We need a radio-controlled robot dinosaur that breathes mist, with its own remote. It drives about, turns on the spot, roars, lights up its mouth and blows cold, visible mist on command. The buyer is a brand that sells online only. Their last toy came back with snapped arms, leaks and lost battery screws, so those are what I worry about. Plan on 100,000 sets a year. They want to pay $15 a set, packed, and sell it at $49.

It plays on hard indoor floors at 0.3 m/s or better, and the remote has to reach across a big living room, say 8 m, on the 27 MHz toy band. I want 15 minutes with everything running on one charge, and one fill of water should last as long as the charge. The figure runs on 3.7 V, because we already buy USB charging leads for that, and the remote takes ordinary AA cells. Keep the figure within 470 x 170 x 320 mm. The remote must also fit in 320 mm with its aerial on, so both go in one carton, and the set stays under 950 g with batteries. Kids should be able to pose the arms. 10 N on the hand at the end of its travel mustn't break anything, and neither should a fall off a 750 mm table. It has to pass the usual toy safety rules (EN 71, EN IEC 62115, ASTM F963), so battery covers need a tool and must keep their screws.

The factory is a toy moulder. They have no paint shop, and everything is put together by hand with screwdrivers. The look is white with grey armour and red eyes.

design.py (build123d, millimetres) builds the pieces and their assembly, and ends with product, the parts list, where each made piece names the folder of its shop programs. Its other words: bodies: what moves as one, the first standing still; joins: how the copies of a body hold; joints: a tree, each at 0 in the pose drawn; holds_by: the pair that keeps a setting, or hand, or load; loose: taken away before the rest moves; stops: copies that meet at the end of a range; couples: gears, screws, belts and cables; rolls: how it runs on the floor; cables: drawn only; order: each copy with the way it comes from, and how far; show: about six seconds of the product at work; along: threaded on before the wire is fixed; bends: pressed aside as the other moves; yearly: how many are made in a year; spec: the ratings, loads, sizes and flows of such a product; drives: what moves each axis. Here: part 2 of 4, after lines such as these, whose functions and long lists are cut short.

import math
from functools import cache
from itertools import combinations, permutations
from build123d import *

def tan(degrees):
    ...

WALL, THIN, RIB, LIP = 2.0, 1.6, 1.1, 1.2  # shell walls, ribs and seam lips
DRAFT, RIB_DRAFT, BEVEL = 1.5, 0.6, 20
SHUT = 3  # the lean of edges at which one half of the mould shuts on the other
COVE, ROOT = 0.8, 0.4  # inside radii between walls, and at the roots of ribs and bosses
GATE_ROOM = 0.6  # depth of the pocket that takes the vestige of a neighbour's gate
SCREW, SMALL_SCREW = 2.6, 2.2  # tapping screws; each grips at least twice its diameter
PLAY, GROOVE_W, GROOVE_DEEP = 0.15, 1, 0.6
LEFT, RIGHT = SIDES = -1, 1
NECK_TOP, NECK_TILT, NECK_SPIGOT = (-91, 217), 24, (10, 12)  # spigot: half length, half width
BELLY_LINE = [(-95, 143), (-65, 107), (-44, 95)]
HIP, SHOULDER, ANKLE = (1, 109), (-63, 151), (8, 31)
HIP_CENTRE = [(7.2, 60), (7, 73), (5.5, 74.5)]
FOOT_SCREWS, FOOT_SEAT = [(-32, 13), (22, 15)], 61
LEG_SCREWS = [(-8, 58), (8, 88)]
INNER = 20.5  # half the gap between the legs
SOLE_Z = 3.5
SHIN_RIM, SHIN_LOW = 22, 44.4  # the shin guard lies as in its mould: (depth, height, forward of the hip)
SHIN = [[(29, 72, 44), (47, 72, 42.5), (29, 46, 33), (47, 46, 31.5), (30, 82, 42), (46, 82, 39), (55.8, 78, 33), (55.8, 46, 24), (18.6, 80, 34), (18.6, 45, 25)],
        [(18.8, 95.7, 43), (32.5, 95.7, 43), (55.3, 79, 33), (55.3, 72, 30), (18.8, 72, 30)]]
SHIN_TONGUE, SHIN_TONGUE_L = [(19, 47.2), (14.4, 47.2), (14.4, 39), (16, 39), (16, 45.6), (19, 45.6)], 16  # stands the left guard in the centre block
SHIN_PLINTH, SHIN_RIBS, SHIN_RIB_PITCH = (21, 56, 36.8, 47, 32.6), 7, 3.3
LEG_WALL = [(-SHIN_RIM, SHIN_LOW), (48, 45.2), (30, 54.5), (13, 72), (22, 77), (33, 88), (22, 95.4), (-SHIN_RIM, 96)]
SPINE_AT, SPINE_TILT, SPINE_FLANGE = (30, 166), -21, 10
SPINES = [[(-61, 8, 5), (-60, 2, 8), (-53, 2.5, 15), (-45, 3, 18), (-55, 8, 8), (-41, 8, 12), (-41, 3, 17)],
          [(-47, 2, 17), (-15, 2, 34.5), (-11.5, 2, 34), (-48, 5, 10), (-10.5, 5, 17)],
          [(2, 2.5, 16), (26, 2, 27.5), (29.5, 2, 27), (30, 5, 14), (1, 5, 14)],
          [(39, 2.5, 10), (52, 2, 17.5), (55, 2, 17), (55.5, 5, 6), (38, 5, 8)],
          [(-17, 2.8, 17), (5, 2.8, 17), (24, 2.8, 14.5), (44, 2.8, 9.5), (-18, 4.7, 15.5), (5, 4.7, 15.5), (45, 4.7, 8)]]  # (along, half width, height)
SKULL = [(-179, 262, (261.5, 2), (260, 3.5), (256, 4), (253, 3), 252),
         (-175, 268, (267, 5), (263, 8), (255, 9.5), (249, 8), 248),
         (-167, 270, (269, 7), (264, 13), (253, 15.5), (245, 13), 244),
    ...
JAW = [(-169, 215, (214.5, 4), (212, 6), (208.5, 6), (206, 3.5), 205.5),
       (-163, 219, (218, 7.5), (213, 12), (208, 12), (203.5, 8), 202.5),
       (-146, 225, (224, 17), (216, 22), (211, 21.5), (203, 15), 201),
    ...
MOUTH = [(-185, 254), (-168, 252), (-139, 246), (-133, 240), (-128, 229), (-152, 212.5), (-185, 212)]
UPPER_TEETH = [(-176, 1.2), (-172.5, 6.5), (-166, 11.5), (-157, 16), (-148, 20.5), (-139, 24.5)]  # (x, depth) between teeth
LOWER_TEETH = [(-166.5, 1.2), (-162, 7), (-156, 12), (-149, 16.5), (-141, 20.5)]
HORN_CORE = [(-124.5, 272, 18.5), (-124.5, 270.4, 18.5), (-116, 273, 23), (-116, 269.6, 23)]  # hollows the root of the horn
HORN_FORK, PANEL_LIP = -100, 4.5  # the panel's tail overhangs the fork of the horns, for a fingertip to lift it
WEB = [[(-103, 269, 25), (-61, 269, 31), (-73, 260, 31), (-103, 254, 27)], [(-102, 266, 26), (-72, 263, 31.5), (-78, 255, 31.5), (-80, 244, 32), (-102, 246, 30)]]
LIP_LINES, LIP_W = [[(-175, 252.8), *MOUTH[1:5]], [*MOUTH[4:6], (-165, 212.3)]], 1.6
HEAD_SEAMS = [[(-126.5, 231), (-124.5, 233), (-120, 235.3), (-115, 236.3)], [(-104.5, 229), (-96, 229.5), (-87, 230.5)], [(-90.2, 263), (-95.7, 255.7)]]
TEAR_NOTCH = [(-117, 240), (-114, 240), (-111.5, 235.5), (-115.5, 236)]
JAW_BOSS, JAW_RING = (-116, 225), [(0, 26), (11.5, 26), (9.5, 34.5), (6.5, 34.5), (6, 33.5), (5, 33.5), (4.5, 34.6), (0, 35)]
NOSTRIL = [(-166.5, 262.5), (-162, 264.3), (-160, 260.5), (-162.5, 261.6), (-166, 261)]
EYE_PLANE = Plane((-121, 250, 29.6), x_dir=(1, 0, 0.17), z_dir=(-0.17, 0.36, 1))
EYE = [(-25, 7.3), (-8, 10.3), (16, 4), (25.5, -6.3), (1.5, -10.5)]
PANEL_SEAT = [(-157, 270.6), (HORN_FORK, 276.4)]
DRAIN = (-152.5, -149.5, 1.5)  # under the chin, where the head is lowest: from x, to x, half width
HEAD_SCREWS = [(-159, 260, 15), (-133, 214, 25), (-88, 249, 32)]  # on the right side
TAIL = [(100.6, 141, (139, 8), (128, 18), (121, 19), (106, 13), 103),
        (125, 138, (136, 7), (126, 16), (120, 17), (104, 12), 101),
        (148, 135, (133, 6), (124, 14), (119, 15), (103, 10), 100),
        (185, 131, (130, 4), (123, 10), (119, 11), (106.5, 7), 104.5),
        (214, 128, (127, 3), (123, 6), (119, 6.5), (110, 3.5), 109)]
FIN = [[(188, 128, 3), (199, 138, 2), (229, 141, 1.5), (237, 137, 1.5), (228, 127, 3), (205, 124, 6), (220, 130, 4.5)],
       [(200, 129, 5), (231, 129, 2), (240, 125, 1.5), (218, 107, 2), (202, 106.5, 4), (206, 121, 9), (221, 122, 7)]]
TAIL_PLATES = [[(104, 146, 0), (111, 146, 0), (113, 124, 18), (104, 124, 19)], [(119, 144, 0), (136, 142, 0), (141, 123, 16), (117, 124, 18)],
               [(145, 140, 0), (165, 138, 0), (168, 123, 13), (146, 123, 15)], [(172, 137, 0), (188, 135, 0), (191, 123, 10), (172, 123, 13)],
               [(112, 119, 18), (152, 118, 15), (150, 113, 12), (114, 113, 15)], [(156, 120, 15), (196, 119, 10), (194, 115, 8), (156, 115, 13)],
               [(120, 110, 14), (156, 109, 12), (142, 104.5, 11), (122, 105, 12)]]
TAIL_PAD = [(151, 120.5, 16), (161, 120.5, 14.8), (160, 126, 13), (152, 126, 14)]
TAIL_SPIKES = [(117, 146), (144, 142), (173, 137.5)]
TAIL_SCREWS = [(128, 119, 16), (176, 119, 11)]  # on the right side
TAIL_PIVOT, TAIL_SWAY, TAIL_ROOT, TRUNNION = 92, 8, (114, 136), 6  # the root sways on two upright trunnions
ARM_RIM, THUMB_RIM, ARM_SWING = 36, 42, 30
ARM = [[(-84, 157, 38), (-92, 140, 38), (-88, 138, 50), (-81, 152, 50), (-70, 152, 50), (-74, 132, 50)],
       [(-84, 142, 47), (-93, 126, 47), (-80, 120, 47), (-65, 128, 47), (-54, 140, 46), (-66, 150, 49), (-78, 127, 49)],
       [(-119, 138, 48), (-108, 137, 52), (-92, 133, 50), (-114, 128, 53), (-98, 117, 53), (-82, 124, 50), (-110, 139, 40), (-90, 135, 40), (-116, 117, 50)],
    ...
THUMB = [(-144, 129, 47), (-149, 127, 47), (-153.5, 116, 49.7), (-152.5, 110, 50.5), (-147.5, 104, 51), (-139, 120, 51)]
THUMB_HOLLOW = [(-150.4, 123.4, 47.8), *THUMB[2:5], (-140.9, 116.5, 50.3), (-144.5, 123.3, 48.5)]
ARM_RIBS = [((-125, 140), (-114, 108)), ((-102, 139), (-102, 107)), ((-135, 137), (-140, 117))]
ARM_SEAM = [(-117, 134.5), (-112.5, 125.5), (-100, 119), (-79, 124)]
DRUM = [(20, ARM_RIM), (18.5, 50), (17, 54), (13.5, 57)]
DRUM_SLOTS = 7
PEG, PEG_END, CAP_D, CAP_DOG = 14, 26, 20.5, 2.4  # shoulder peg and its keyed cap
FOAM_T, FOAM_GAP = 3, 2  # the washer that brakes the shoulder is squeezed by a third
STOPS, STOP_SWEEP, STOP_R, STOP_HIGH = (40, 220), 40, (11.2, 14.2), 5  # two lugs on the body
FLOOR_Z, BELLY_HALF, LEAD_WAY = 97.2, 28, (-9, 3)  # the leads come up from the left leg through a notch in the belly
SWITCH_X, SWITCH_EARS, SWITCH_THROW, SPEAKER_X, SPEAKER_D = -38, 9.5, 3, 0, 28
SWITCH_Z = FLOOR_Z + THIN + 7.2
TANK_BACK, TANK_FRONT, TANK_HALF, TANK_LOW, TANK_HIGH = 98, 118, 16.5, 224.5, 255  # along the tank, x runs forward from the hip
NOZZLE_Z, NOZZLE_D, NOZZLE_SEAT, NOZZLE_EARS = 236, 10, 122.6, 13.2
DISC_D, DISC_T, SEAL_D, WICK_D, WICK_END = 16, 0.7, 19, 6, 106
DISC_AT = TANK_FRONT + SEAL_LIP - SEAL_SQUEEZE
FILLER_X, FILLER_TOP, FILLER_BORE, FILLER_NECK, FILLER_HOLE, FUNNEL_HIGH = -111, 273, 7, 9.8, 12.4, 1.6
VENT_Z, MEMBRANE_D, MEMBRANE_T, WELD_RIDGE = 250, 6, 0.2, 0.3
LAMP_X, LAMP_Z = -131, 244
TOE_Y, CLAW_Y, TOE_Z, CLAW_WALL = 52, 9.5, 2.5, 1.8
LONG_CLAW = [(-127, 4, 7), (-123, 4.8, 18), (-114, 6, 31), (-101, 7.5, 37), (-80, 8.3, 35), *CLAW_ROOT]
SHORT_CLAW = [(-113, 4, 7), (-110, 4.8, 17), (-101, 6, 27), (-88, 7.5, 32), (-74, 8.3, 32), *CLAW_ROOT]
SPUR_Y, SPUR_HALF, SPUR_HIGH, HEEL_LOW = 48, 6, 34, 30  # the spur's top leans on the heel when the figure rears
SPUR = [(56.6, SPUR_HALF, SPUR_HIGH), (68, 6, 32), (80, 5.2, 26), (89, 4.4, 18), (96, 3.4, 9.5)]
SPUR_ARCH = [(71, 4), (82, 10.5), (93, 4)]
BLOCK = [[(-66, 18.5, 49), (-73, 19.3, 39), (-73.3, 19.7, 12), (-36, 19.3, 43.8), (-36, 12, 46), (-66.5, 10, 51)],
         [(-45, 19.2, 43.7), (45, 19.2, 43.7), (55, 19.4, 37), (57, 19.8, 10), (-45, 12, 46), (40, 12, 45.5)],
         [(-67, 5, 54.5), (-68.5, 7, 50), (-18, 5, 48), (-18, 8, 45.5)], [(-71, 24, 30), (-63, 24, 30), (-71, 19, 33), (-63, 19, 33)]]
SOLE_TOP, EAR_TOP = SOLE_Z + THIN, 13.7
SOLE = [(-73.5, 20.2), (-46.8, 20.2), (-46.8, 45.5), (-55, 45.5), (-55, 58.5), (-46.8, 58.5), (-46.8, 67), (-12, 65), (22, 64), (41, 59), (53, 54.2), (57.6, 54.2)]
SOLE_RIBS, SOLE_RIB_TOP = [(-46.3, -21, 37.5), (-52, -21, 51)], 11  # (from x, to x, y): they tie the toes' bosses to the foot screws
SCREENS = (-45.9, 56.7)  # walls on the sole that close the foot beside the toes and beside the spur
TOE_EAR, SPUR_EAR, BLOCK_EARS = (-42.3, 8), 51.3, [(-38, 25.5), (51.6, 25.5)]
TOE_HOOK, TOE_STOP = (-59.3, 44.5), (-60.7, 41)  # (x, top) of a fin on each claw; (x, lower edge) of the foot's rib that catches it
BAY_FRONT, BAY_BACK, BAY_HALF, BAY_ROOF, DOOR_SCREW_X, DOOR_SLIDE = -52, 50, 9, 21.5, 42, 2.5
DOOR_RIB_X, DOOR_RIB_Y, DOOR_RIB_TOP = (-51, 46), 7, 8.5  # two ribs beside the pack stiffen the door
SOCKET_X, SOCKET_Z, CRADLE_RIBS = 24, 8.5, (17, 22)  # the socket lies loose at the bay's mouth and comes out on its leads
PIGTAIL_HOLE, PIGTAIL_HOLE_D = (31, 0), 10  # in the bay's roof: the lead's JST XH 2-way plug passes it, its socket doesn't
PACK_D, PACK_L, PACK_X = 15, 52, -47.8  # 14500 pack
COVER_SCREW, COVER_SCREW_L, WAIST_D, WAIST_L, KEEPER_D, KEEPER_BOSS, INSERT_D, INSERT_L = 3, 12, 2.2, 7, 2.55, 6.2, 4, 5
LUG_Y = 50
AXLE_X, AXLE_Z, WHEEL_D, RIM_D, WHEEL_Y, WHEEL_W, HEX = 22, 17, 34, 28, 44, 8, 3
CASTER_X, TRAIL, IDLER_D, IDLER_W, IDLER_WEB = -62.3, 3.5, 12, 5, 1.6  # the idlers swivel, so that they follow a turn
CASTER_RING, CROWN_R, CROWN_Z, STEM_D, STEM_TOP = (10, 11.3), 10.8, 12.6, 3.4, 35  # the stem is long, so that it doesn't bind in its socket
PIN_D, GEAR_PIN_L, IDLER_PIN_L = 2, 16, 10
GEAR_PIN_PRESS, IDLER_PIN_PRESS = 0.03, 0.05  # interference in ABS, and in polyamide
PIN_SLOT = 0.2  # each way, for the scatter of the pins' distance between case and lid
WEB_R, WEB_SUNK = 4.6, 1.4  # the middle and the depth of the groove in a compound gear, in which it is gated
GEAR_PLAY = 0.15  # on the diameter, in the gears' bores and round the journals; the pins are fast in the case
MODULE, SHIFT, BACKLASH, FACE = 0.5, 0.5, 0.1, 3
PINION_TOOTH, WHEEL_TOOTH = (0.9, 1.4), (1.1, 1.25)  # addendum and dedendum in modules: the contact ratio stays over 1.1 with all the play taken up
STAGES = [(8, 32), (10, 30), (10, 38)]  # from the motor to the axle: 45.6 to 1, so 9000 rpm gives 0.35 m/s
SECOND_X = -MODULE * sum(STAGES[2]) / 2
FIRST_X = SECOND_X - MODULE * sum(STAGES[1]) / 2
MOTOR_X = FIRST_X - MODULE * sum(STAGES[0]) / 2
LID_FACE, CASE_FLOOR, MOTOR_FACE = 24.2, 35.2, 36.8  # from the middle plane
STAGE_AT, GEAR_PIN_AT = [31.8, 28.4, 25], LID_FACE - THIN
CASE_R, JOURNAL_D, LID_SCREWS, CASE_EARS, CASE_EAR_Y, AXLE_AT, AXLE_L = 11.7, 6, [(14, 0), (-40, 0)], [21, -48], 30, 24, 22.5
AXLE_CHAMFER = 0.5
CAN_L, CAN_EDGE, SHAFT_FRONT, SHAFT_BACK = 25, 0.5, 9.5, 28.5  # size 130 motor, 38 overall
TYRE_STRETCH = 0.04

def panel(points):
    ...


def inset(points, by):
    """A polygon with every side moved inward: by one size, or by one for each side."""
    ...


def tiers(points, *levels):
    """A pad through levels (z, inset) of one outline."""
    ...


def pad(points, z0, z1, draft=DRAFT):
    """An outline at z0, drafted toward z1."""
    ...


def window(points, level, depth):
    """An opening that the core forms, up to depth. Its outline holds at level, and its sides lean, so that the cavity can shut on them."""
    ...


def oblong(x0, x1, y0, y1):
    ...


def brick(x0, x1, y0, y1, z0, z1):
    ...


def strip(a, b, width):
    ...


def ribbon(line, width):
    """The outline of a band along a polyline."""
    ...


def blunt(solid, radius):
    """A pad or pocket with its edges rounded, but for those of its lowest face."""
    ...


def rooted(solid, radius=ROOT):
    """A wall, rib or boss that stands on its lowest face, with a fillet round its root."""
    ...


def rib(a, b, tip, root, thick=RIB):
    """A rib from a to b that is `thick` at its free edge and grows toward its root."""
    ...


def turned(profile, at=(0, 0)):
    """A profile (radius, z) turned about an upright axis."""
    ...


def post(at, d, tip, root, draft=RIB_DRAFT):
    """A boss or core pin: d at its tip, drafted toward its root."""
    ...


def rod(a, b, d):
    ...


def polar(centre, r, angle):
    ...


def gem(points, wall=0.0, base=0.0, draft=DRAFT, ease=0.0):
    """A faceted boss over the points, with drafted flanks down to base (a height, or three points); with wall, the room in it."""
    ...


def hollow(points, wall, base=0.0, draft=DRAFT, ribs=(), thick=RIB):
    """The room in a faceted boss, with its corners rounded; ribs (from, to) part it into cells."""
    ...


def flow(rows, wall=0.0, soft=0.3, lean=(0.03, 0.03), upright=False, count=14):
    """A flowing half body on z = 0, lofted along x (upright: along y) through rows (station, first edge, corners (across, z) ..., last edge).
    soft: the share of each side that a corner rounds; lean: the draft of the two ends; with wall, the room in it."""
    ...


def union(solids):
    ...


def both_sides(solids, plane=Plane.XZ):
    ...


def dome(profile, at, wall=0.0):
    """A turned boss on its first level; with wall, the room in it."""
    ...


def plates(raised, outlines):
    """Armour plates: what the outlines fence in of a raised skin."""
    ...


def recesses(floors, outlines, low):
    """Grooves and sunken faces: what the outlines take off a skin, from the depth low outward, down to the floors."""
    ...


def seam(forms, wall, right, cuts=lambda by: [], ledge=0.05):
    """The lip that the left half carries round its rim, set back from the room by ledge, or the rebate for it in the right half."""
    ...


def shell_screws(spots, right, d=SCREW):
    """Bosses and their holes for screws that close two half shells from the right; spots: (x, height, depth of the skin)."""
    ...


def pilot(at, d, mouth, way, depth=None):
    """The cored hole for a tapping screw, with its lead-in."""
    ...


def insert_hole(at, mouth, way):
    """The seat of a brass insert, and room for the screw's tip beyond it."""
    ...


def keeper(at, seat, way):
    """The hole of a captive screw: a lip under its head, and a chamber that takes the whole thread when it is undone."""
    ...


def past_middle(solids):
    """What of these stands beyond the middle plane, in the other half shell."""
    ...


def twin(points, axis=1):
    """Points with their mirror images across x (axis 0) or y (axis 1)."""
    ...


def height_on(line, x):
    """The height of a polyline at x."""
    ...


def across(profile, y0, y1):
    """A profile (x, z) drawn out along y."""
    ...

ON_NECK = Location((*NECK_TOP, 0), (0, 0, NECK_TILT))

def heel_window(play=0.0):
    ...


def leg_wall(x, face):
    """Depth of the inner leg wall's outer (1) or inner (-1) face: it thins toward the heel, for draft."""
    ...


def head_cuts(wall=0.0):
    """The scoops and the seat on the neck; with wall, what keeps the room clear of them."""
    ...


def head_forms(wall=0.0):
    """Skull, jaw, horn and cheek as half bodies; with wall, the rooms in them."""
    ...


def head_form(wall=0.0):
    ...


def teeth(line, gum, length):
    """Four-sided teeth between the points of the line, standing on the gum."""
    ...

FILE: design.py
@cache
def head_skin():
    with BuildPart() as skin:
        add(head_form())
        floors = [flow(SKULL, GROOVE_DEEP, 0.35, (0.3, 0.1)), flow(JAW, GROOVE_DEEP, 0.2, (0.3, 0.1)), *(gem(g, GROOVE_DEEP) for g in WEB)]
        add(recesses(floors, [ribbon(line, 2 * LIP_W) for line in LIP_LINES], 6), mode=Mode.SUBTRACT)
        add(recesses(floors, [TEAR_NOTCH, *(ribbon(line, GROOVE_W) for line in HEAD_SEAMS)], 22), mode=Mode.SUBTRACT)
        add([turned(JAW_RING, JAW_BOSS), tiers(EYE, (-4, -3), (0, -1.1)).moved(EYE_PLANE.location)])
        add(teeth(UPPER_TEETH, MOUTH[:3], -6.5) + teeth(LOWER_TEETH, MOUTH[:3:-1], 6))
        add(tiers(EYE, (-1, 0), (5, -3)).moved(EYE_PLANE.location), mode=Mode.SUBTRACT)
        add(post((0, 0), 2, -1 - GATE_ROOM, -1, 45).moved(EYE_PLANE.location), mode=Mode.SUBTRACT)  # for the eye's gate
        add(pad(NOSTRIL, 8, 24, -DRAFT).cut(flow(SKULL, 0.8, 0.35, (0.3, 0.1))), mode=Mode.SUBTRACT)
        add([pad(strip(polar(JAW_BOSS, 5.8, angle), polar(JAW_BOSS, 12, angle), 1.2), 33.7, 36, -8) for angle in (165, 235, 305)], mode=Mode.SUBTRACT)
    return skin.part


def head_notches():
    """Openings for neck, filler, drain, nozzle and lamp."""
    spigot_u, spigot_d = NECK_SPIGOT
    return [window(oblong(-spigot_u - PLAY, spigot_u + PLAY, -2, 2.6), 9, spigot_d + PLAY).moved(ON_NECK),
            rod((FILLER_X, 268, 0), (FILLER_X, 282, 0), FILLER_HOLE), pad(oblong(*DRAIN[:2], 198, 206), -2, DRAIN[2], RIB_DRAFT),
            rod((-138, NOZZLE_Z, 0), (-125, NOZZLE_Z, 0), NOZZLE_D + 0.3),
            rod((-141, LAMP_Z, 0), (LAMP_X + 3, LAMP_Z, 0), 3.2), rod((LAMP_X - 1.1, LAMP_Z, 0), (LAMP_X + 0.1, LAMP_Z, 0), 4)]


def head_half(right):
    bosses, holes = shell_screws(HEAD_SCREWS, right)
    tank = brick(-TANK_FRONT - PLAY, THIN - TANK_BACK + WELD_RIDGE + 0.05, TANK_LOW - PLAY, TANK_HIGH + PLAY, 0, TANK_HALF + PLAY)
    cradle = [rib(a, b, TANK_HALF - 3, 40, 1.3).cut(tank) for a, b in (((-TANK_FRONT - 3, 249), (-94.5, 249)), ((-103, TANK_LOW - 3), (-103, TANK_HIGH + 4)))]
    lamp_seat = rib((LAMP_X - 0.5, LAMP_Z - 6), (LAMP_X - 0.5, LAMP_Z + 3.5), 0, 34, 3.2)
    step = seam(head_forms, WALL, right, head_cuts)
    with BuildPart() as half:
        add(head_skin())
        add((head_form(WALL).fuse(*step) if right else head_form(WALL)).cut(*bosses, *cradle, lamp_seat), mode=Mode.SUBTRACT)
        add(gem(HORN_CORE, base=0).cut(*head_cuts(WALL)), mode=Mode.SUBTRACT)
        add(past_middle(bosses) if right else step)
        add([*head_notches(), *holes, brick(-142, -124, NOZZLE_Z - 5.6, LAMP_Z + 9, -3, 0), brick(FILLER_X - FILLER_HOLE / 2, FILLER_X + FILLER_HOLE / 2, 268, 282, -3, 0)], mode=Mode.SUBTRACT)
        if right:
            mirror(about=Plane.XY, mode=Mode.REPLACE)
    return half.part


def make_head_left():
    return head_half(False)


def make_head_right():
    return head_half(True)


# ---------------------------------------------------------------- tail
TAIL_LEAN = tan(TAIL_SWAY) - 0.06  # the tail's front face meets the rump at full sway
SPIKE_PEGS = [(132, 131.5), (160, 128)]


@cache
def tail_form(wall=0.0):
    low, high = TAIL_ROOT
    root = gem([(TAIL_PIVOT - 4, low + 0.2, 6), (TAIL_PIVOT - 4, high - 0.2, 6), (108, low + 0.2, 9), (108, high - 0.2, 9)], wall, draft=1)
    return union([flow(TAIL, wall, 0.25, (TAIL_LEAN, 0.03)), root, *(gem(g, wall + 1.2 * bool(wall), ease=0.5) for g in FIN[bool(wall):])])


def spike_outline(x, h):
    return [(x - 11, h - 9), (x - 9, h - 3.5), (x - 2, h), (x + 2, h - 0.5), (x + 3.5, h - 3), (x + 2.5, h - 12), (x - 11, h - 12)]


def tail_notches():
    return [pad(inset(spike_outline(*at), -PLAY), -2, 2.3, RIB_DRAFT) for at in TAIL_SPIKES]


def tail_half(right):
    bosses, holes = shell_screws(TAIL_SCREWS, right, SMALL_SCREW)
    pegs = [post(at, 2.4, 1 if right else -0.8, 20) for at in SPIKE_PEGS]
    with BuildPart() as half:
        add(tail_form())
        add([*plates(flow(TAIL, -0.8, 0.25, (TAIL_LEAN, 0.03)), TAIL_PLATES), gem(TAIL_PAD, base=9, draft=BEVEL)])
        add(rod((TAIL_PIVOT, TAIL_ROOT[0] - 3, 0), (TAIL_PIVOT, TAIL_ROOT[1] + 3, 0), TRUNNION) & brick(80, 100, 100, 150, 0, 5))
        add(tail_form(THIN).cut(*bosses, *pegs), mode=Mode.SUBTRACT)
        add(past_middle(bosses + pegs))
        add(tail_notches() + holes, mode=Mode.SUBTRACT)
        if right:
            mirror(about=Plane.XY, mode=Mode.REPLACE)
    return half.part


def make_tail_left():
    return tail_half(False)


def make_tail_right():
    return tail_half(True)


def make_tail_spikes():
    with BuildPart() as spikes:
        add([tiers(spike_outline(*at), (0, 0), (1.4, 0.05), (2.1, 0.8)) for at in TAIL_SPIKES])
        add(pad([(106.5, 135.5), (106.5, 131), (175, 123.5), (175, 128), (148, 131.5), (125, 134.7)], 0, 0.8))
        add([post(at, 5.4, 0.8, 0) for at in SPIKE_PEGS])
        mirror(about=Plane.XY)
        with Locations(*SPIKE_PEGS):
            Hole(1.3)
    return spikes.part


# ---------------------------------------------------------------- arms
def arm(right):
    reach, tip = ARM_SWING + STOP_SWEEP / 2, ARM_RIM + 1
    # Four spokes meet the body's lugs, and two struts back the spokes.
    spokes = [pad(oblong(PEG / 2 - 0.5, 21, way * 0.04, way * THIN), tip, 58, -RIB_DRAFT).moved(Location((*SHOULDER, 0), (0, 0, angle + way * reach))) for angle in STOPS for way in SIDES]
    spokes += [rib(polar(SHOULDER, 13.3, angle + reach + 4), polar(SHOULDER, 13.3, angle + 176 - reach), tip, 58, THIN) for angle in STOPS]
    peg = post(SHOULDER, PEG, PEG_END, 54.5).cut(post(SHOULDER, PEG - 2.6, 55 - THIN, PEG_END)).fuse(post(SHOULDER, 2 * SCREW, PEG_END, 54.5))
    hub = post(SHOULDER, PEG + 0.8, tip, 54.5)  # the spokes' roots are rounded into it
    with BuildPart() as limb:
        add([*(gem(g, base=ARM_RIM, ease=0.5) for g in ARM), gem(THUMB, base=THUMB_RIM, ease=0.5), dome(DRUM, SHOULDER)])
        add(recesses([gem(g, 0.5, ARM_RIM) for g in ARM], [ribbon(ARM_SEAM, GROOVE_W)], 45), mode=Mode.SUBTRACT)
        drum = dome([(20, ARM_RIM), (18.5, 50), (16.5, 55)], SHOULDER, THIN)
        mouth, upper = (drum.split(Plane.XY.offset(tip), keep) for keep in (Keep.BOTTOM, Keep.TOP))
        room = union(hollow(g, THIN, ARM_RIM, ribs=ARM_RIBS) for g in ARM).cut(*spokes, post(SHOULDER, 2 * STOP_R[1], ARM_RIM, 58))
        add(union([mouth, *(blunt(cell, ROOT) for cell in upper.cut(*spokes, hub).solids()), *room.solids()]), mode=Mode.SUBTRACT)
        add(post(SHOULDER, PEG - 1.4, ARM_RIM, 54, 0), mode=Mode.SUBTRACT)
        add(peg.cut(pad(oblong(4, 8, -CAP_DOG / 2 - 0.1, CAP_DOG / 2 + 0.1), PEG_END, PEG_END + 2.2, 0).moved(Pos(*SHOULDER))))
        add(gem(THUMB_HOLLOW, THIN, THUMB_RIM), mode=Mode.SUBTRACT)
        add([turned([(12.5, 58), (10.5, 55.2), (9.5, 55.2), (9, 56.5), (0, 56.5), (0, 58)], SHOULDER), pilot(SHOULDER, SCREW, PEG_END, 1, 12)], mode=Mode.SUBTRACT)
        for k in range(DRUM_SLOTS):
            add(pad(strip(polar(SHOULDER, 3.8, 90 + k * 360 / DRUM_SLOTS), polar(SHOULDER, 7.6, 90 + k * 360 / DRUM_SLOTS), 1.6), 55, 57, -3), mode=Mode.SUBTRACT)
        if right:
            mirror(about=Plane.XY, mode=Mode.REPLACE)
    return limb.part


def make_arm_left():
    return arm(False)


def make_arm_right():
    return arm(True)


def make_shoulder_cap():
    """Presses the foam washer against the body; its dog sits in the peg, so that the arm can't undo the screw"""
    with BuildPart() as cap:
        Cylinder(CAP_D / 2, WALL, align=(Align.CENTER, Align.CENTER, Align.MIN))
        Hole(SCREW / 2 + 0.15)
        add(pad(oblong(PEG / 2 - 2.2, PEG / 2 - 0.1, -CAP_DOG / 2, CAP_DOG / 2), WALL, WALL + 1.8, 1))
    return cap.part


def make_friction_washer():
    with BuildPart() as washer:
        Cylinder(CAP_D / 2, FOAM_T, align=(Align.CENTER, Align.CENTER, Align.MIN))
        Hole(PEG / 2 + 0.2)
    return washer.part

# ---------------------------------------------------------------- shin guards, belly, spines and hip rings
def shin_guard(right):
    d0, d1, h0, h1, front = SHIN_PLINTH
    with BuildPart() as guard:
        add([*(gem(g, base=SHIN_RIM, draft=RIB_DRAFT, ease=0.5) for g in SHIN), pad(oblong(d0, d1, h0, h1), SHIN_RIM, front, RIB_DRAFT)])
        rib_at = lambda h: [(d, h + dh, 33 + (h + dh - 46) * 0.42) for d in (31, 45.5) for dh in (0, 1.3)]
        add(plates(gem(SHIN[0], -0.7, SHIN_RIM + 5), [rib_at(48.5 + k * SHIN_RIB_PITCH) for k in range(SHIN_RIBS)]))
        pocket = pad(oblong(d0 + THIN, d1 - THIN, h0 + THIN, h1 - 2.2), SHIN_RIM, front - THIN, RIB_DRAFT)
        add([*(hollow(g, THIN, SHIN_RIM, RIB_DRAFT) for g in SHIN), blunt(pocket, COVE)], mode=Mode.SUBTRACT)
        taper = across([(leg_wall(x, face), -x) for x, face in ((-SHIN_RIM, -1), (-SHIN_RIM, 1), (50, 1), (50, -1))], 0, 110)
        add(taper & Solid.extrude(panel([(0, h, -x) for x, h in LEG_WALL]), (30, 0, 0)))
        add([rod((10, h, -x), (25, h, -x), SCREW + 0.3) for x, h in LEG_SCREWS], mode=Mode.SUBTRACT)
        if right:
            mirror(about=Plane.YZ, mode=Mode.REPLACE)
        else:
            add(pad(SHIN_TONGUE, SHIN_RIM, SHIN_RIM - SHIN_TONGUE_L, RIB_DRAFT))
    return guard.part


def make_shin_guard_left():
    return shin_guard(False)


def make_shin_guard_right():
    return shin_guard(True)


def belly_profile():
    """The belly's outer face, just inside the chest's wall, and its flap behind the legs."""
    top, knee, _ = inset([*BELLY_LINE, (-44, 150)], [WALL + PLAY, WALL + PLAY, 0, 0])[:3]
    slope = (BELLY_LINE[2][1] - BELLY_LINE[1][1]) / (BELLY_LINE[2][0] - BELLY_LINE[1][0])
    return [(top[0] + 0.5, top[1] - 0.6), knee, (knee[0] + (FLOOR_Z - knee[1]) / slope, FLOOR_Z), (21, FLOOR_Z), (32, 85)]


def make_belly():
    outer = belly_profile()
    inner = inset([*outer, (outer[-1][0], 160), (outer[0][0], 160)], [THIN] * 4 + [0] * 3)[:5]
    floor = FLOOR_Z + THIN
    with BuildPart() as belly:
        add(across(outer + inner[::-1], -BELLY_HALF, BELLY_HALF))
        add([*both_sides([brick(outer[3][0], 40, INNER - 2.6, 40, 70, 110)]), brick(*LEAD_WAY, -40, 1 - INNER, 90, 110)], mode=Mode.SUBTRACT)
        add([post((SWITCH_X, y), 2 * SMALL_SCREW, SWITCH_Z, floor) for y in (-SWITCH_EARS, SWITCH_EARS)])
        add(turned([(SPEAKER_D / 2 + 0.1, floor), (SPEAKER_D / 2 + 0.15, floor + 2.8), (SPEAKER_D / 2 + 1.2, floor + 2.8), (SPEAKER_D / 2 + 1.3, floor)], (SPEAKER_X, 0)))
        add([pilot((SWITCH_X, y), SMALL_SCREW, SWITCH_Z, -1, 7.2) for y in (-SWITCH_EARS, SWITCH_EARS)], mode=Mode.SUBTRACT)
        with BuildSketch(Plane.XY.offset(FLOOR_Z)):
            with Locations((SWITCH_X, 0)):
                Rectangle(4.8, 5 + SWITCH_THROW)
            with Locations((SPEAKER_X, 0)):  # sound holes
                Circle(1)
                with PolarLocations(4.5, 6):
                    Circle(1)
                with PolarLocations(9, 12):
                    Circle(1)
        extrude(amount=THIN, mode=Mode.SUBTRACT)
    return belly.part


def make_back_spines():
    flange = oblong(-52, 48, -SPINE_FLANGE, SPINE_FLANGE)
    with BuildPart() as spines:
        add([gem(twin(g), draft=1, ease=0.5) for g in SPINES])
        add(pad(flange, 0, THIN, 0))
        add([rooted(gem(twin(g), base=THIN, draft=1, ease=0.5)) & pad(flange, THIN, THIN + ROOT, 0) for g in SPINES])
        add([hollow(twin(g), THIN, draft=1) for g in SPINES], mode=Mode.SUBTRACT)
    return spines.part


RING_R, RING_H, RING_LOBE = 19.5, 4.5, 23
LENS_GATE = 13.5  # radius of the lens's gate, and of the groove for it in the ring


def make_hip_ring():
    bore = HIP_CENTRE[0][0] - 0.05
    with BuildPart() as ring:
        add(turned([(bore, 0), (RING_R, 0), (RING_R - 0.3, RING_H), (bore + 0.05, RING_H)]))
        add(gem(twin([(15, 9, RING_H - 0.4), (RING_LOBE, 2, RING_H - 1)]), draft=4))
        add(turned([(bore + THIN, 0), (RING_R - THIN, 0), (RING_R - THIN - 0.2, RING_H - THIN), (bore + THIN + 0.2, RING_H - THIN)]), mode=Mode.SUBTRACT)
        add(turned([(LENS_GATE - 1.5, RING_H), (LENS_GATE - 0.8, RING_H - GATE_ROOM), (LENS_GATE + 0.8, RING_H - GATE_ROOM), (LENS_GATE + 1.5, RING_H)]), mode=Mode.SUBTRACT)
    return ring.part


def make_hip_lens():
    inner, outer = HIP_CENTRE[0][0], RING_R - 1
    with BuildPart() as lens:
        with BuildSketch(Plane.XZ):
            with BuildLine():
                Polyline((inner, 1.1), (inner, 0), (outer, 0), (outer, 1.1))
                ThreePointArc((outer, 1.1), ((inner + outer) / 2, 2.2), (inner, 1.1))
            make_face()
        revolve(axis=Axis.Z)
    return lens.part


# ---------------------------------------------------------------- toes, spurs, centre block and chassis
def claw(rows, y, base, wall=0.0):
    """A claw with a flat, bevelled top, from rows (x, half width, top)."""
    section = lambda w, h: [y - w, (y - 0.84 * w, 0.86 * h), (y - 0.3 * w, h), (y + 0.3 * w, h), (y + 0.84 * w, 0.86 * h), y + w]
    return flow([(x, *section(w, top - base)) for x, w, top in rows], wall, 0.22, (0.02, 0.02)).moved(Pos(0, 0, base))


def ear(at):
    """A hollow lug that fits over a boss of the chassis: its outside, and its socket and hole."""
    socket = turned([(0, SOLE_TOP), (SCREW + 0.6, SOLE_TOP), (SCREW + 0.3, SOLE_TOP + 0.3), (SCREW + 0.15, EAR_TOP - THIN), (SCREW / 2 + 0.15, EAR_TOP - THIN), (SCREW / 2 + 0.15, EAR_TOP), (0, EAR_TOP)], at)
    return post(at, 2 * SCREW + 3.2, EAR_TOP, SOLE_TOP, 1), socket


def toe_notches():
    """Ways for the tongue of the sole and for its rib."""
    return [pad(oblong(-52, -44, -7, 7), TOE_Z - 1, SOLE_TOP + 0.2, 0), window(oblong(-52, -47, -2.4, 2.4), 8, SOLE_RIB_TOP + 0.3)]


def make_toes():
    """Two claws on a well for the caster. Their fins hook behind a rib of the foot, so that a pull on a claw doesn't bend the sole."""
    spots = [(TOE_EAR[0], y) for y in (-TOE_EAR[1], TOE_EAR[1])]
    lugs, sockets = zip(*map(ear, spots))
    pivot, well, roof, (hook_x, hook_top) = (CASTER_X, 0), 2 * CASTER_RING[1] + 0.4, CROWN_Z + THIN + 0.5, TOE_HOOK
    with BuildPart() as toes:
        add([claw(LONG_CLAW, CLAW_Y, TOE_Z), claw(SHORT_CLAW, -CLAW_Y, TOE_Z), post(pivot, well + 2 * THIN, roof + THIN, TOE_Z), pad(oblong(-56, -48.7, -8.8, 8.8), TOE_Z, 15.2, 1)])
        add(rib((-50, -14.5), (-50, 14.5), 33, 10))  # closes the front of the foot
        add([pad(oblong(hook_x, -49.6, y - WALL / 2, y + WALL / 2), hook_top, 14, -RIB_DRAFT) & across([(-70, 0), (-70, hook_top), (hook_x + 2, hook_top), (-40, 36), (-40, 0)], -20, 20) for y in (-CLAW_Y, CLAW_Y)])
        add([*lugs, *(pad(strip((-50, y + dy), (x - 1, y + dy), 1.8), SOLE_TOP, EAR_TOP - 0.4, RIB_DRAFT) for x, y in spots for dy in (-2.6, 2.6))])
        add([claw(LONG_CLAW, CLAW_Y, TOE_Z, CLAW_WALL), claw(SHORT_CLAW, -CLAW_Y, TOE_Z, CLAW_WALL), post(pivot, well, roof, TOE_Z)], mode=Mode.SUBTRACT)
        add(post(pivot, STEM_D + 3, STEM_TOP + THIN, roof))
        stem = STEM_D / 2 + 0.1
        mouth = stem + (STEM_TOP - roof - 0.5) * tan(RIB_DRAFT)
        add([*toe_notches(), *sockets, turned([(0, roof), (mouth + 0.4, roof), (mouth, roof + 0.5), (stem, STEM_TOP), (0, STEM_TOP)], pivot)], mode=Mode.SUBTRACT)
    return toes.part


def make_caster_fork():
    """Carries an idler behind its stem. The stem's tip takes the load; the crown lies over a ring of the sole and keeps the fork in"""
    r, top, inner, pin_z = STEM_D / 2, CROWN_Z + THIN, IDLER_W / 2 + 0.25, IDLER_D / 2
    root = r + (STEM_TOP - top - 1.2) * tan(RIB_DRAFT)
    cheek = across([(TRAIL - 6.5, CROWN_Z), (TRAIL - 2.6, pin_z - 1.2), (TRAIL - 1.2, pin_z - 2.6), (TRAIL + 1.2, pin_z - 2.6), (TRAIL + 2.6, pin_z - 1.2), (TRAIL + 3.4, CROWN_Z)], 0, 10)
    with BuildPart() as fork:
        add(turned([(0, CROWN_Z), (CROWN_R, CROWN_Z), (CROWN_R - 0.05, top), (root + 0.3, top), (root, top + 0.4), (r, STEM_TOP - 0.8), (0.5, STEM_TOP), (0, STEM_TOP)]))
        add(both_sides([cheek & pad(oblong(-10, 10, inner, IDLER_PIN_L / 2 + 0.1), CROWN_Z, 0, RIB_DRAFT)]))
        hole = (PIN_D - IDLER_PIN_PRESS) / 2
        add(turned([(0, -6), (hole, -6), (hole, IDLER_PIN_L / 2 - 0.4), (hole + 0.6, IDLER_PIN_L / 2 + 0.2), (0, IDLER_PIN_L / 2 + 0.2)]).moved(Location((TRAIL, 0, pin_z), (-90, 0, 0))), mode=Mode.SUBTRACT)
    return fork.part


def make_spur():
    lug, socket = ear((SPUR_EAR, 0))
    with BuildPart() as spur:
        add([claw(SPUR, 0, SOLE_TOP), lug, pad(oblong(SPUR_EAR + 1, SPUR[0][0] + 1, -3.8, 3.8), SOLE_TOP, EAR_TOP - 0.4, 1)])
        add([claw(SPUR, 0, SOLE_TOP, THIN), socket, across(SPUR_ARCH, -8, 8)], mode=Mode.SUBTRACT)
    return spur.part


def block_notches():
    """Ways for the leads that cross to the left leg, and the slot for the left shin guard's tongue."""
    outer, inner = SHIN_TONGUE[3][0] + 0.1, SHIN_TONGUE[2][0] - 0.1
    return [*both_sides([window(oblong(-32.2, -27.3, 17, 21), 26, 29)]), pad(oblong(-SHIN_RIM - PLAY, SHIN_TONGUE_L - SHIN_RIM + PLAY, -outer, -inner), 46.5, 41, -RIB_DRAFT)]


def make_centre_block():
    lugs, sockets = zip(*map(ear, twin(BLOCK_EARS)))
    with BuildPart() as block:
        add([gem(twin(g), base=SOLE_TOP, draft=1, ease=0.6) for g in BLOCK])
        add([*lugs, *both_sides([pad(oblong(x - 1.5, x + 1.5, 19, y - 3), SOLE_TOP, EAR_TOP - 1, 1) for x, y in BLOCK_EARS])])
        add([*(hollow(twin(g), THIN, SOLE_TOP, 1) for g in BLOCK), *sockets, *block_notches()], mode=Mode.SUBTRACT)
    return block.part


def bay_tunnel(wall=0.0):
    """The room for the battery; with wall, the hood over it. Its open front end leans, for the mould to shut on."""
    tunnel = blunt(pad(oblong(BAY_FRONT - 5, BAY_BACK + wall, -BAY_HALF - wall, BAY_HALF + wall), SOLE_Z + wall, BAY_ROOF + wall, RIB_DRAFT), COVE + wall)
    return (rooted(tunnel, COVE) if wall else tunnel).split(Plane((BAY_FRONT, 0, SOLE_TOP), z_dir=(1, 0, -tan(SHUT))))


def sideways(solid, way=1):
    """Turns a solid drawn in side view so that its depth runs along y."""
    return solid.moved(Plane.XZ.location) if way < 0 else solid.moved(Plane.XZ.location).mirror(Plane.XZ)


EAR_SPOTS = twin([*BLOCK_EARS, (SPUR_EAR, SPUR_Y), (TOE_EAR[0], TOE_Y - TOE_EAR[1]), (TOE_EAR[0], TOE_Y + TOE_EAR[1])])
CASE_SPOTS, CASE_SEAT = twin([(AXLE_X + x, CASE_EAR_Y) for x in CASE_EARS]), AXLE_Z - 0.9
DOOR_SEAT = SOLE_Z + 3.2
DOOR_BOSS = DOOR_SEAT + WAIST_L


def make_chassis():
    """Both soles with the battery bay between them"""
    (bore, rim), casters, (front, heel) = CASTER_RING, twin([(CASTER_X, TOE_Y)]), SCREENS
    with BuildPart() as chassis:
        with BuildSketch(Plane.XY.offset(SOLE_Z)):
            Polygon(*twin(SOLE)[::-1], align=None)
        extrude(amount=THIN)
        add(bay_tunnel(THIN))
        add(bay_tunnel(), mode=Mode.SUBTRACT)
        pack_top = SOLE_TOP + 0.2 + PACK_D
        add([post((DOOR_SCREW_X, 0), 2 * INSERT_D - 0.4, DOOR_BOSS, BAY_ROOF + 0.5),
             *(rib((x, -4), (x, 4), SOLE_TOP + 5, BAY_ROOF + 0.5) for x in (PACK_X - 1, PACK_X + PACK_L + 1)),
             *(rib((x, -BAY_HALF), (x, BAY_HALF), SOLE_TOP + 0.1, BAY_ROOF + 0.5).cut(pad(oblong(x - 2, x + 2, -7.9, 7.9), SOLE_TOP, pack_top + 0.2, 1)) for x in (-38, -6))])
        way = [pad(oblong(0, 40, -3.7, 3.7), SOLE_TOP, SOCKET_Z + 2.6, RIB_DRAFT), pad(oblong(0, 40, -2.2, 2.2), SOLE_TOP, BAY_ROOF + 1, RIB_DRAFT)]
        add([half for x in CRADLE_RIBS for half in rib((x, -BAY_HALF), (x, BAY_HALF), DOOR_RIB_TOP + 0.2, BAY_ROOF + 0.5).cut(*way).solids()])
        add([rooted(post(at, 2 * SCREW, top, SOLE_TOP)) for spots, top in ((EAR_SPOTS, EAR_TOP - THIN), (CASE_SPOTS, CASE_SEAT)) for at in spots])
        add([post(at, 2 * rim - 0.2, CROWN_Z - 0.4, SOLE_Z) for at in casters])
        ribs = [rooted(rib((x0, y), (x1, y), SOLE_RIB_TOP, SOLE_TOP, THIN)) for x0, x1, y in SOLE_RIBS]
        screens = [rib((front, INNER + 0.3), (front, 33.3), 33, SOLE_TOP, 1.2), rib((heel, INNER + 0.3), (heel, SPUR_Y - SPUR_HALF - 0.7), HEEL_LOW + 1, SOLE_TOP, 1.2) & sideways(heel_window(0.4))]
        # The screens stand on the sole's edge: they have a fillet on the inside only, clear of the centre block's ear.
        screens += [rooted(screen) & brick(front, heel, y, SPUR_Y, SOLE_TOP, SOLE_RIB_TOP) for screen, y in zip(screens, (0, BLOCK_EARS[1][1] + 3))]
        lugs = [s for x, h in FOOT_SCREWS for s in (rooted(pad(oblong(x - 3.6, x + 3.6, LUG_Y, LUG_Y + WALL), SOLE_TOP, h + 3.6, RIB_DRAFT)), sideways(post((x, h), 2 * SCREW, FOOT_SEAT - THIN, LUG_Y + 1)))]
        add(both_sides(ribs + screens + lugs))
        add([post(at, 2 * bore, CROWN_Z, SOLE_Z) for at in casters], mode=Mode.SUBTRACT)
        add(both_sides([brick(AXLE_X - 13.3, AXLE_X + 13.3, WHEEL_Y - WHEEL_W / 2 - 0.8, WHEEL_Y + WHEEL_W / 2 + 0.8, 0, SOLE_TOP),
                        *(sideways(pilot(at, SCREW, FOOT_SEAT - THIN, -1)) for at in FOOT_SCREWS)]), mode=Mode.SUBTRACT)
        add([*(pilot(at, SCREW, EAR_TOP - THIN, -1) for at in EAR_SPOTS), *(pilot(at, SCREW, CASE_SEAT, -1, 8.5) for at in CASE_SPOTS),
             *insert_hole((DOOR_SCREW_X, 0), DOOR_BOSS, 1), post(PIGTAIL_HOLE, PIGTAIL_HOLE_D, BAY_ROOF - 1, BAY_ROOF + 3)], mode=Mode.SUBTRACT)
    return chassis.part


def make_battery_door():
    """Slides its tongue over the sole and keeps its one screw"""
    with BuildPart() as door:
        add(brick(BAY_FRONT + 0.2, BAY_BACK - DOOR_SLIDE - 0.2, -BAY_HALF + 0.2, BAY_HALF - 0.2, SOLE_Z, SOLE_TOP))
        add(across([(BAY_FRONT - 2.3, SOLE_TOP + 0.1), (BAY_FRONT + 0.2, SOLE_TOP + 0.1), (BAY_FRONT + 0.2, SOLE_TOP), (BAY_FRONT + 1.6, SOLE_TOP), (BAY_FRONT + 1.4, SOLE_TOP + 1.6), (BAY_FRONT - 2.3, SOLE_TOP + 1.4)], -5, 5))
        add(both_sides([rooted(rib(*((x, DOOR_RIB_Y) for x in DOOR_RIB_X), DOOR_RIB_TOP, SOLE_TOP))]))
        at = (DOOR_SCREW_X, 0)
        add([post(at, 9.2, DOOR_SEAT + THIN, SOLE_TOP, 1), post(at, KEEPER_BOSS, DOOR_BOSS, DOOR_SEAT)])
        add([post(at, 2 * COVER_SCREW + 0.2, DOOR_SEAT, SOLE_Z), keeper(at, DOOR_SEAT, 1)], mode=Mode.SUBTRACT)
    return door.part


# ---------------------------------------------------------------- drives: z runs outward from the middle plane, the axle is at the origin
def gear_face(teeth, z):
    """Involute teeth; pinions are shifted out and turned half a pitch, wheels shifted in and thinned by the backlash."""
    pinion, r, pressure = teeth < 17, MODULE * teeth / 2, math.radians(20)
    shift, (addendum, dedendum), thinned = (SHIFT, PINION_TOOTH, 0) if pinion else (-SHIFT, WHEEL_TOOTH, BACKLASH)
    base, root, tip = r * math.cos(pressure), r + MODULE * (shift - dedendum), r + MODULE * (shift + addendum)
    involute = lambda a: math.tan(a) - a
    half = lambda at: math.degrees((math.pi / 2 + 2 * shift * math.tan(pressure) - thinned / MODULE) / teeth + involute(pressure) - involute(math.acos(min(base / at, 1))))
    start, edges = max(base, root), []
    for k in range(teeth):
        point = lambda at, side, n=k: Vector(*polar((0, 0), at, (n + 0.5 * pinion) * 360 / teeth + side * half(at)), z)
        for side in (-1, 1):
            edges.append(Edge.make_three_point_arc(point(start, side), point((start + tip) / 2, side), point(tip, side)))
            if root < base:
                edges.append(Edge.make_line(point(root, side), point(start, side)))
        edges += [Edge.make_line(point(tip, -1), point(tip, 1)), Edge.make_line(point(root, 1), point(root, -1, k + 1))]
    return Face(Wire(edges))


def toothed(teeth, z0, z1):
    return Solid.extrude(gear_face(teeth, z0), (0, 0, z1 - z0))


def axle_seat(end, grip, mouth):
    """Grips the hexagon from end to grip, and opens with draft and a lead-in toward mouth."""
    lead, draft = mouth - math.copysign(0.4, mouth - end), abs(mouth - grip) * tan(RIB_DRAFT)
    return tiers([polar((0, 0), (HEX - 0.08) / math.sqrt(3), 60 * k) for k in range(6)], (end, 0), (grip, 0), (lead, -draft), (mouth, -draft - 0.2))


def pin_seat(x, mouth, end, d):
    """A blind hole for a pin or shaft, with its lead-in."""
    way = math.copysign(1, end - mouth)
    return turned([(0, mouth), (d / 2 + 0.25, mouth), (d / 2, mouth + way * 0.3), (d / 2, end), (0, end)], (x, 0))


def pin_slot(x, mouth, end, d):
    """A pin's seat, drawn out along the line of the shafts; it opens upward."""
    half = [(d / 2 + 0.25, mouth), (d / 2, mouth - 0.3), (d / 2, end)]
    middle = Solid.extrude(panel([(x - PIN_SLOT, y, z) for y, z in twin(half, 0)]), (2 * PIN_SLOT, 0, 0))
    return middle.fuse(*(pin_seat(x + way * PIN_SLOT, mouth, end, d) for way in SIDES))


def make_pinion():
    """It is pressed on until the shaft's tip meets the floor of its hub."""
    tip, face = MOTOR_FACE - SHAFT_FRONT, STAGE_AT[0] + FACE
    with BuildPart() as pinion:
        add([toothed(STAGES[0][0], STAGE_AT[0] - 0.2, face), post((0, 0), 3, tip - 0.8, STAGE_AT[0] - 0.2, 0.5)])
        add(pin_seat(0, face, tip, PIN_D - 0.06), mode=Mode.SUBTRACT)
    return pinion.part


def compound_gear(stage):
    at = STAGE_AT[stage]
    with BuildPart() as gear:
        add([toothed(STAGES[stage][1], at, at + FACE), toothed(STAGES[stage + 1][0], STAGE_AT[stage + 1] - 0.3, at)])
        add(turned([(WEB_R - 1, at + FACE), (WEB_R - 0.9, at + FACE - WEB_SUNK), (WEB_R + 0.9, at + FACE - WEB_SUNK), (WEB_R + 1, at + FACE)]), mode=Mode.SUBTRACT)
        add(pin_seat(0, at + FACE, STAGE_AT[stage + 1] - 0.3, PIN_D + GEAR_PLAY), mode=Mode.SUBTRACT)
    return gear.part


def make_first_gear():
    return compound_gear(0)


def make_second_gear():
    return compound_gear(1)


def make_axle_gear():
    """The axle bottoms in it."""
    at, r = STAGE_AT[2], JOURNAL_D / 2
    with BuildPart() as gear:
        add(toothed(STAGES[2][1], at, at + FACE))
        add(turned([(0, LID_FACE - 1.4), (r - 0.3, LID_FACE - 1.4), (r, LID_FACE - 1.1), (r, LID_FACE + 0.2), (r + 0.8, LID_FACE + 0.2), (r + 0.8, at + FACE), (r + 0.7, CASE_FLOOR - 0.2), (r, CASE_FLOOR - 0.2),
                    (r, MOTOR_FACE + 0.1), (r - 0.3, MOTOR_FACE + 0.4), (0, MOTOR_FACE + 0.4)]))
        add([turned([(4.2, at + FACE), (4.3, at + 1.6), (7, at + 1.6), (7.1, at + FACE)]), axle_seat(AXLE_AT, at + FACE + 1, MOTOR_FACE + 0.4)], mode=Mode.SUBTRACT)
    return gear.part


def make_axle():
    with BuildPart() as axle:
        with BuildSketch():
            RegularPolygon(HEX / 2, 6, major_radius=False)
        extrude(amount=AXLE_L)
        r = HEX / math.sqrt(3)
        add(turned([(0, 0), (r - AXLE_CHAMFER, 0), (r + 1, AXLE_CHAMFER + 1), (r + 1, AXLE_L - AXLE_CHAMFER - 1), (r - AXLE_CHAMFER, AXLE_L), (0, AXLE_L)]), mode=Mode.INTERSECT)
    return axle.part


def case_slots():
    return [window(oblong(x - 1.45, x + 1.45, -2, 2), CASE_EAR_Y, CASE_EAR_Y + 1.5) for x in CASE_EARS]


def motor_section(more, z):
    """The outline of a 130 motor, 20 x 15, grown by more."""
    with BuildSketch(Plane.XY.offset(z), mode=Mode.PRIVATE) as section:
        Circle(10 + more)
        Rectangle(15 + 2 * more, 30, mode=Mode.INTERSECT)
        fillet(section.vertices(), COVE + more)
    return section.sketch


def make_gear_case():
    pocket = [motor_section(more, MOTOR_FACE).moved(Pos(MOTOR_X, 0)) for more in (1.6, 0.15)]
    with BuildPart() as case:
        with BuildSketch(Plane.XY.offset(LID_FACE)) as outline:
            SlotCenterPoint((MOTOR_X / 2, 0), (0, 0), 2 * CASE_R + 0.2)
        extrude(amount=MOTOR_FACE - LID_FACE, taper=RIB_DRAFT)
        with BuildSketch(Plane.XY.offset(LID_FACE)):
            SlotCenterPoint((MOTOR_X / 2, 0), (0, 0), 2 * CASE_R - 2.6)
        extrude(amount=CASE_FLOOR - LID_FACE, taper=RIB_DRAFT, mode=Mode.SUBTRACT)
        fillet(case.edges().filter_by_position(Axis.Z, CASE_FLOOR - 0.1, CASE_FLOOR + 0.1), COVE)
        add(Solid.make_torus(WEB_R, 2.4, Plane((FIRST_X, 0, CASE_FLOOR - 2))) & brick(MOTOR_X, 0, -CASE_R, CASE_R, CASE_FLOOR, MOTOR_FACE), mode=Mode.SUBTRACT)  # clears the first gear's gate
        add([post(LID_SCREWS[0], 5.2, CASE_FLOOR - 2, LID_FACE), post(LID_SCREWS[1], 5.2, LID_FACE, CASE_FLOOR)])
        add([pad(oblong(a, b, -0.95, 0.95), LID_FACE, CASE_FLOOR - 1, RIB_DRAFT) for a, b in ((11, CASE_EARS[0] + 4), (CASE_EARS[1] - 4, -43))])
        extrude(pocket[0], amount=11, taper=RIB_DRAFT)
        add([post((x, 0), 4.4, MOTOR_FACE + 3, MOTOR_FACE) for x in (FIRST_X, SECOND_X)])
        add(rib((SECOND_X + 1.5, 0), (SECOND_X + 3.4, 0), STAGE_AT[1] + FACE + 0.2, CASE_FLOOR))  # takes the second gear's thrust
        extrude(pocket[1], amount=11, taper=-RIB_DRAFT, mode=Mode.SUBTRACT)
        fillet(case.edges(Select.LAST).group_by(Axis.Z)[0], ROOT)
        add([brick(MOTOR_X + way * 7.46, MOTOR_X + way * 8.2, y - 0.5, y + 0.5, MOTOR_FACE, MOTOR_FACE + 3) for way in (-1, 1) for y in (-4, 4)])  # crush ribs for the motor
        add([rod((x, 0, LID_FACE), (x, 0, MOTOR_FACE), JOURNAL_D + play) for x, play in ((0, GEAR_PLAY), (MOTOR_X, 0.03))], mode=Mode.SUBTRACT)
        add([pin_seat(x, CASE_FLOOR, GEAR_PIN_AT + GEAR_PIN_L, PIN_D - GEAR_PIN_PRESS) for x in (FIRST_X, SECOND_X)], mode=Mode.SUBTRACT)
        add(case_slots() + [pilot(at, SMALL_SCREW, LID_FACE, 1) for at in LID_SCREWS], mode=Mode.SUBTRACT)
    return case.part


def make_gear_lid():
    """The second gear's pin locates it, and the first gear's pin, in a slot, keeps it from turning."""
    seats = {FIRST_X: STAGE_AT[1] - 0.5, SECOND_X: LID_FACE + 0.3}
    with BuildPart() as lid:
        with BuildSketch(Plane.XY.offset(LID_FACE - THIN)):
            SlotCenterPoint((MOTOR_X / 2, 0), (0, 0), 2 * CASE_R + 0.2)
            with Locations(LID_SCREWS[0]):
                Circle(3)
        extrude(amount=THIN)
        add([post((FIRST_X, 0), 4.4, seats[FIRST_X], LID_FACE), post((SECOND_X, 0), 4, seats[SECOND_X], LID_FACE),
             *(post((x, 0), 4.4, LID_FACE - THIN - 1.2, LID_FACE - THIN) for x in (FIRST_X, SECOND_X)),
             *both_sides([brick(MOTOR_X, SECOND_X, CASE_R - 2.5, CASE_R - 1.4, LID_FACE, LID_FACE + 1)])])
        add([pin_slot(FIRST_X, seats[FIRST_X], GEAR_PIN_AT - 0.1, PIN_D + 0.02), pin_seat(SECOND_X, seats[SECOND_X], GEAR_PIN_AT - 0.1, PIN_D + 0.02)], mode=Mode.SUBTRACT)
        with Locations((0, 0, LID_FACE)):
            Hole((JOURNAL_D + GEAR_PLAY) / 2)
            with Locations(*LID_SCREWS):
                Hole(SMALL_SCREW / 2 + 0.15)
    return lid.part


def make_wheel():
    r, w, end = RIM_D / 2, WHEEL_W / 2, MOTOR_FACE + 0.4 + GATE_ROOM - WHEEL_Y
    with BuildPart() as wheel:
        with BuildSketch(Plane.XZ) as section:
            hub, flange, web = (3.2, -w), (r + 0.12, 1 - w), [(r - 1.6, THIN - w), (3.3, THIN - w)]
            Polygon((0, end), (3.1, end), hub, (r + 1, -w), (r + 1, 1 - w), flange, (r, w - 0.5), (r - 0.4, w), (r - 1.5, w), *web, (3.2, w), (0, w), align=None)
            for corners, radius in ((web, COVE), ([hub, flange], ROOT)):
                fillet([section.vertices().sort_by_distance(corner)[0] for corner in corners], radius)
        revolve(axis=Axis.Z)
        add(axle_seat(AXLE_AT + AXLE_L - WHEEL_Y, -2, end), mode=Mode.SUBTRACT)
    return wheel.part


def make_tyre():
    """Its bore is drawn as moulded, before it is stretched over the rim."""
    w, bore = WHEEL_W / 2, RIM_D / 2 / (1 + TYRE_STRETCH)
    with BuildPart() as tyre:
        with BuildSketch(Plane.XZ) as section:
            Polygon((bore, 1 - w), (WHEEL_D / 2, 1 - w), (WHEEL_D / 2, w), (bore, w), align=None)
            fillet(section.vertices().group_by(Axis.X)[-1], 0.8)
        revolve(axis=Axis.Z)
    return tyre.part


def make_idler():
    r, w, web, bore = IDLER_D / 2, IDLER_W / 2, IDLER_WEB / 2, PIN_D / 2 + 0.1
    with BuildPart() as idler:
        with BuildSketch(Plane.XZ):
            with BuildLine():
                ThreePointArc((r - 0.4, -w), (r, 0), (r - 0.4, w))
                Polyline((r - 0.4, w), (r - 1.6, w), (r - 1.7, web), (2.5, web), (2.4, w), (bore, w), (bore, -w), (2.4, -w), (2.5, -web), (r - 1.7, -web), (r - 1.6, -w), (r - 0.4, -w))
            make_face()
        revolve(axis=Axis.Z)
    return idler.part


# ---------------------------------------------------------------- eyes, forehead panel and mist unit
def eye(right):
    with BuildPart() as lens:
        add(tiers(EYE, (-1, 0.1), (0.2, 0.15), (1.1, 2.4)))
        if right:
            mirror(about=Plane.XY, mode=Mode.REPLACE)
    return lens.part


def make_eye_left():
    return eye(False)


def make_eye_right():
    return eye(True)


PANEL = [[(-156.8, 1.8, 272), (-138, 4, 278.3), (-129, 5, 278.6), (-132, 10.8, 274.7), (-127.2, 10.8, 275.3)],
         [(-131, 6.8, 275.5), (-131, 4, 277.8), (-105, 6.8, 277.6), (-105, 3, 279.4), (HORN_FORK + PANEL_LIP, 4, 279)]]
PANEL_RIDGES = [((-155, 0), (-135, 0)), ((-153, 2.2), (-134, 4.6)), ((-134.8, -1), (-134.8, 5)), ((-130, -1), (-130, 5))]
PLUG_SPIGOT, BARB_D, BARB_AT, BARB_L = 3.8, 5.4, 4, 1.5  # the barb draws the plug out with the panel
PLUG_D, BEAD_D, BEAD_AT = 6.6, 7.4, 2


def make_forehead_panel():
    base = [(x, y, height_on(PANEL_SEAT, x)) for x, y in ((-150, 0), (-100, 0), (-100, 5))]
    with BuildPart() as lid:
        add([gem(twin(g), base=base) for g in PANEL])
        ridges = [pad(strip(a, b, 1.3), 270, 282, 0) & gem(twin(PANEL[0]), -0.7, 271.5) for a, b in PANEL_RIDGES]
        add([ridges[0], *both_sides(ridges[1:])])
        add(gem(twin(PANEL[0]), THIN, 268), mode=Mode.SUBTRACT)
        r, shoulder = PLUG_SPIGOT / 2, FILLER_TOP - BARB_AT
        add(turned([(0, shoulder - BARB_L), (r - 0.1, shoulder - BARB_L), (BARB_D / 2, shoulder - 0.4), (BARB_D / 2, shoulder), (r, shoulder), (r, 276.5), (0, 276.5)], (FILLER_X, 0)))
    return lid.part


def make_filler_plug():
    r, bead, bore, floor = PLUG_D / 2, BEAD_D / 2, PLUG_SPIGOT / 2, -BARB_AT - BARB_L - GATE_ROOM
    outside = [(0, -7), (r - 0.8, -7), (r, -6), (r, -BEAD_AT - 0.8), (bead, -BEAD_AT - 0.2), (bead, -BEAD_AT + 0.2), (r, -BEAD_AT + 0.8), (r, FUNNEL_HIGH)]
    with BuildPart() as plug:
        add(turned([*outside, (bore, FUNNEL_HIGH), (bore, -BARB_AT), (BARB_D / 2, -BARB_AT), (BARB_D / 2, -BARB_AT - 0.5), (bore, floor), (0, floor)]))
    return plug.part

def make_filler_funnel():
    """Caps the tank's neck and is squeezed in the skull's hole: what misses the neck runs into it, and an overflow runs off outside"""
    grip, outer, mouth = FILLER_NECK / 2 - 0.1, FILLER_HOLE / 2 + 0.2, FILLER_BORE / 2 + 0.4
    with BuildPart() as funnel:
        add(turned([(grip + 0.3, -4), (outer, -4), (outer, FUNNEL_HIGH), (outer - 0.5, FUNNEL_HIGH), (mouth, 0.5), (mouth, 0), (grip, 0), (grip, -3.5)]))
    return funnel.part


# Tank, lid and nozzle lie as in their moulds: (across, height, forward of the hip)
TANK = twin([(TANK_HALF - 3, TANK_LOW), (TANK_HALF, TANK_LOW + 3), (TANK_HALF, TANK_HIGH - 3), (TANK_HALF - 3, TANK_HIGH)], 0)
NOZZLE_AT, NOZZLE_SPOTS = (0, NOZZLE_Z), [(-NOZZLE_EARS, NOZZLE_Z), (NOZZLE_EARS, NOZZLE_Z)]
NOZZLE_T, NOZZLE_THROAT = 2.1, NOZZLE_SEAT + 0.8


def filler_bore():
    r = FILLER_BORE / 2
    return turned([(0, TANK_HIGH - 3), (r - 0.15, TANK_HIGH - 3), (r, FILLER_TOP - 0.5), (r + 0.4, FILLER_TOP), (0, FILLER_TOP)]).moved(Location((0, 0, -FILLER_X), (-90, 0, 0)))


def make_tank():
    """Holds 14 ml, of which the wick reaches 10."""
    r, shoulder = SEAL_D / 2, TANK_FRONT - THIN - COVE
    with BuildPart() as tank:
        add(blunt(pad(TANK, TANK_BACK, TANK_FRONT, RIB_DRAFT), THIN + COVE))
        add(post((0, 0), FILLER_NECK, FILLER_TOP, TANK_HIGH - 1).moved(Location((0, 0, -FILLER_X), (-90, 0, 0))))
        fillet(tank.edges().filter_by(GeomType.ELLIPSE).sort_by(SortBy.LENGTH)[-1], ROOT)
        add([post(NOZZLE_AT, 2 * (r + 1.4), NOZZLE_SEAT, shoulder, 1), *(post(at, 5.2, NOZZLE_SEAT, shoulder) for at in NOZZLE_SPOTS)])
        seat = turned([(0, TANK_FRONT), (r, TANK_FRONT), (r + 0.1, NOZZLE_SEAT), (0, NOZZLE_SEAT)], NOZZLE_AT)
        add(seat.fillet(ROOT, seat.edges().group_by(Axis.Z)[0]), mode=Mode.SUBTRACT)
        add([blunt(pad(inset(TANK, THIN), TANK_BACK, TANK_FRONT - THIN, RIB_DRAFT), COVE), filler_bore(), rod((*NOZZLE_AT, TANK_FRONT - 2), (*NOZZLE_AT, TANK_FRONT), WICK_D + 0.6),
             *(pilot(at, SMALL_SCREW, NOZZLE_SEAT, -1, 5.2) for at in NOZZLE_SPOTS), brick(-1.5, 1.5, NOZZLE_Z - r - 3, NOZZLE_Z - r + 1, DISC_AT + 0.5, NOZZLE_SEAT)], mode=Mode.SUBTRACT)
    return tank.part


def make_tank_lid():
    r = WICK_D / 2 + 0.3
    with BuildPart() as lid:
        add(pad(TANK, TANK_BACK - THIN, TANK_BACK, 0))
        add(pad(inset(TANK, THIN + 0.1), TANK_BACK, TANK_BACK + 1.5, 1).cut(pad(inset(TANK, THIN + 1.2), TANK_BACK, TANK_BACK + 1.5, 0)))
        guide = turned([(r, TANK_BACK), (r + 0.15, WICK_END + 3), (r + 1.2, WICK_END + 3), (r + 1.35, TANK_BACK)], NOZZLE_AT)
        add(guide.cut(pad(oblong(-1, 1, NOZZLE_Z - 8, NOZZLE_Z + 8), TANK_BACK, WICK_END + 3, -1)))  # slit, so that water reaches the wick
        ridge = [tiers(inset(TANK, THIN / 2 + way * 0.35), (TANK_BACK, 0), (TANK_BACK + WELD_RIDGE, -way * 0.22)) for way in SIDES]
        add(ridge[0].cut(ridge[1]))  # energy director
        with Locations((0, VENT_Z, TANK_BACK)):
            Hole(0.5)  # vent, behind a membrane that passes air but no water
    return lid.part
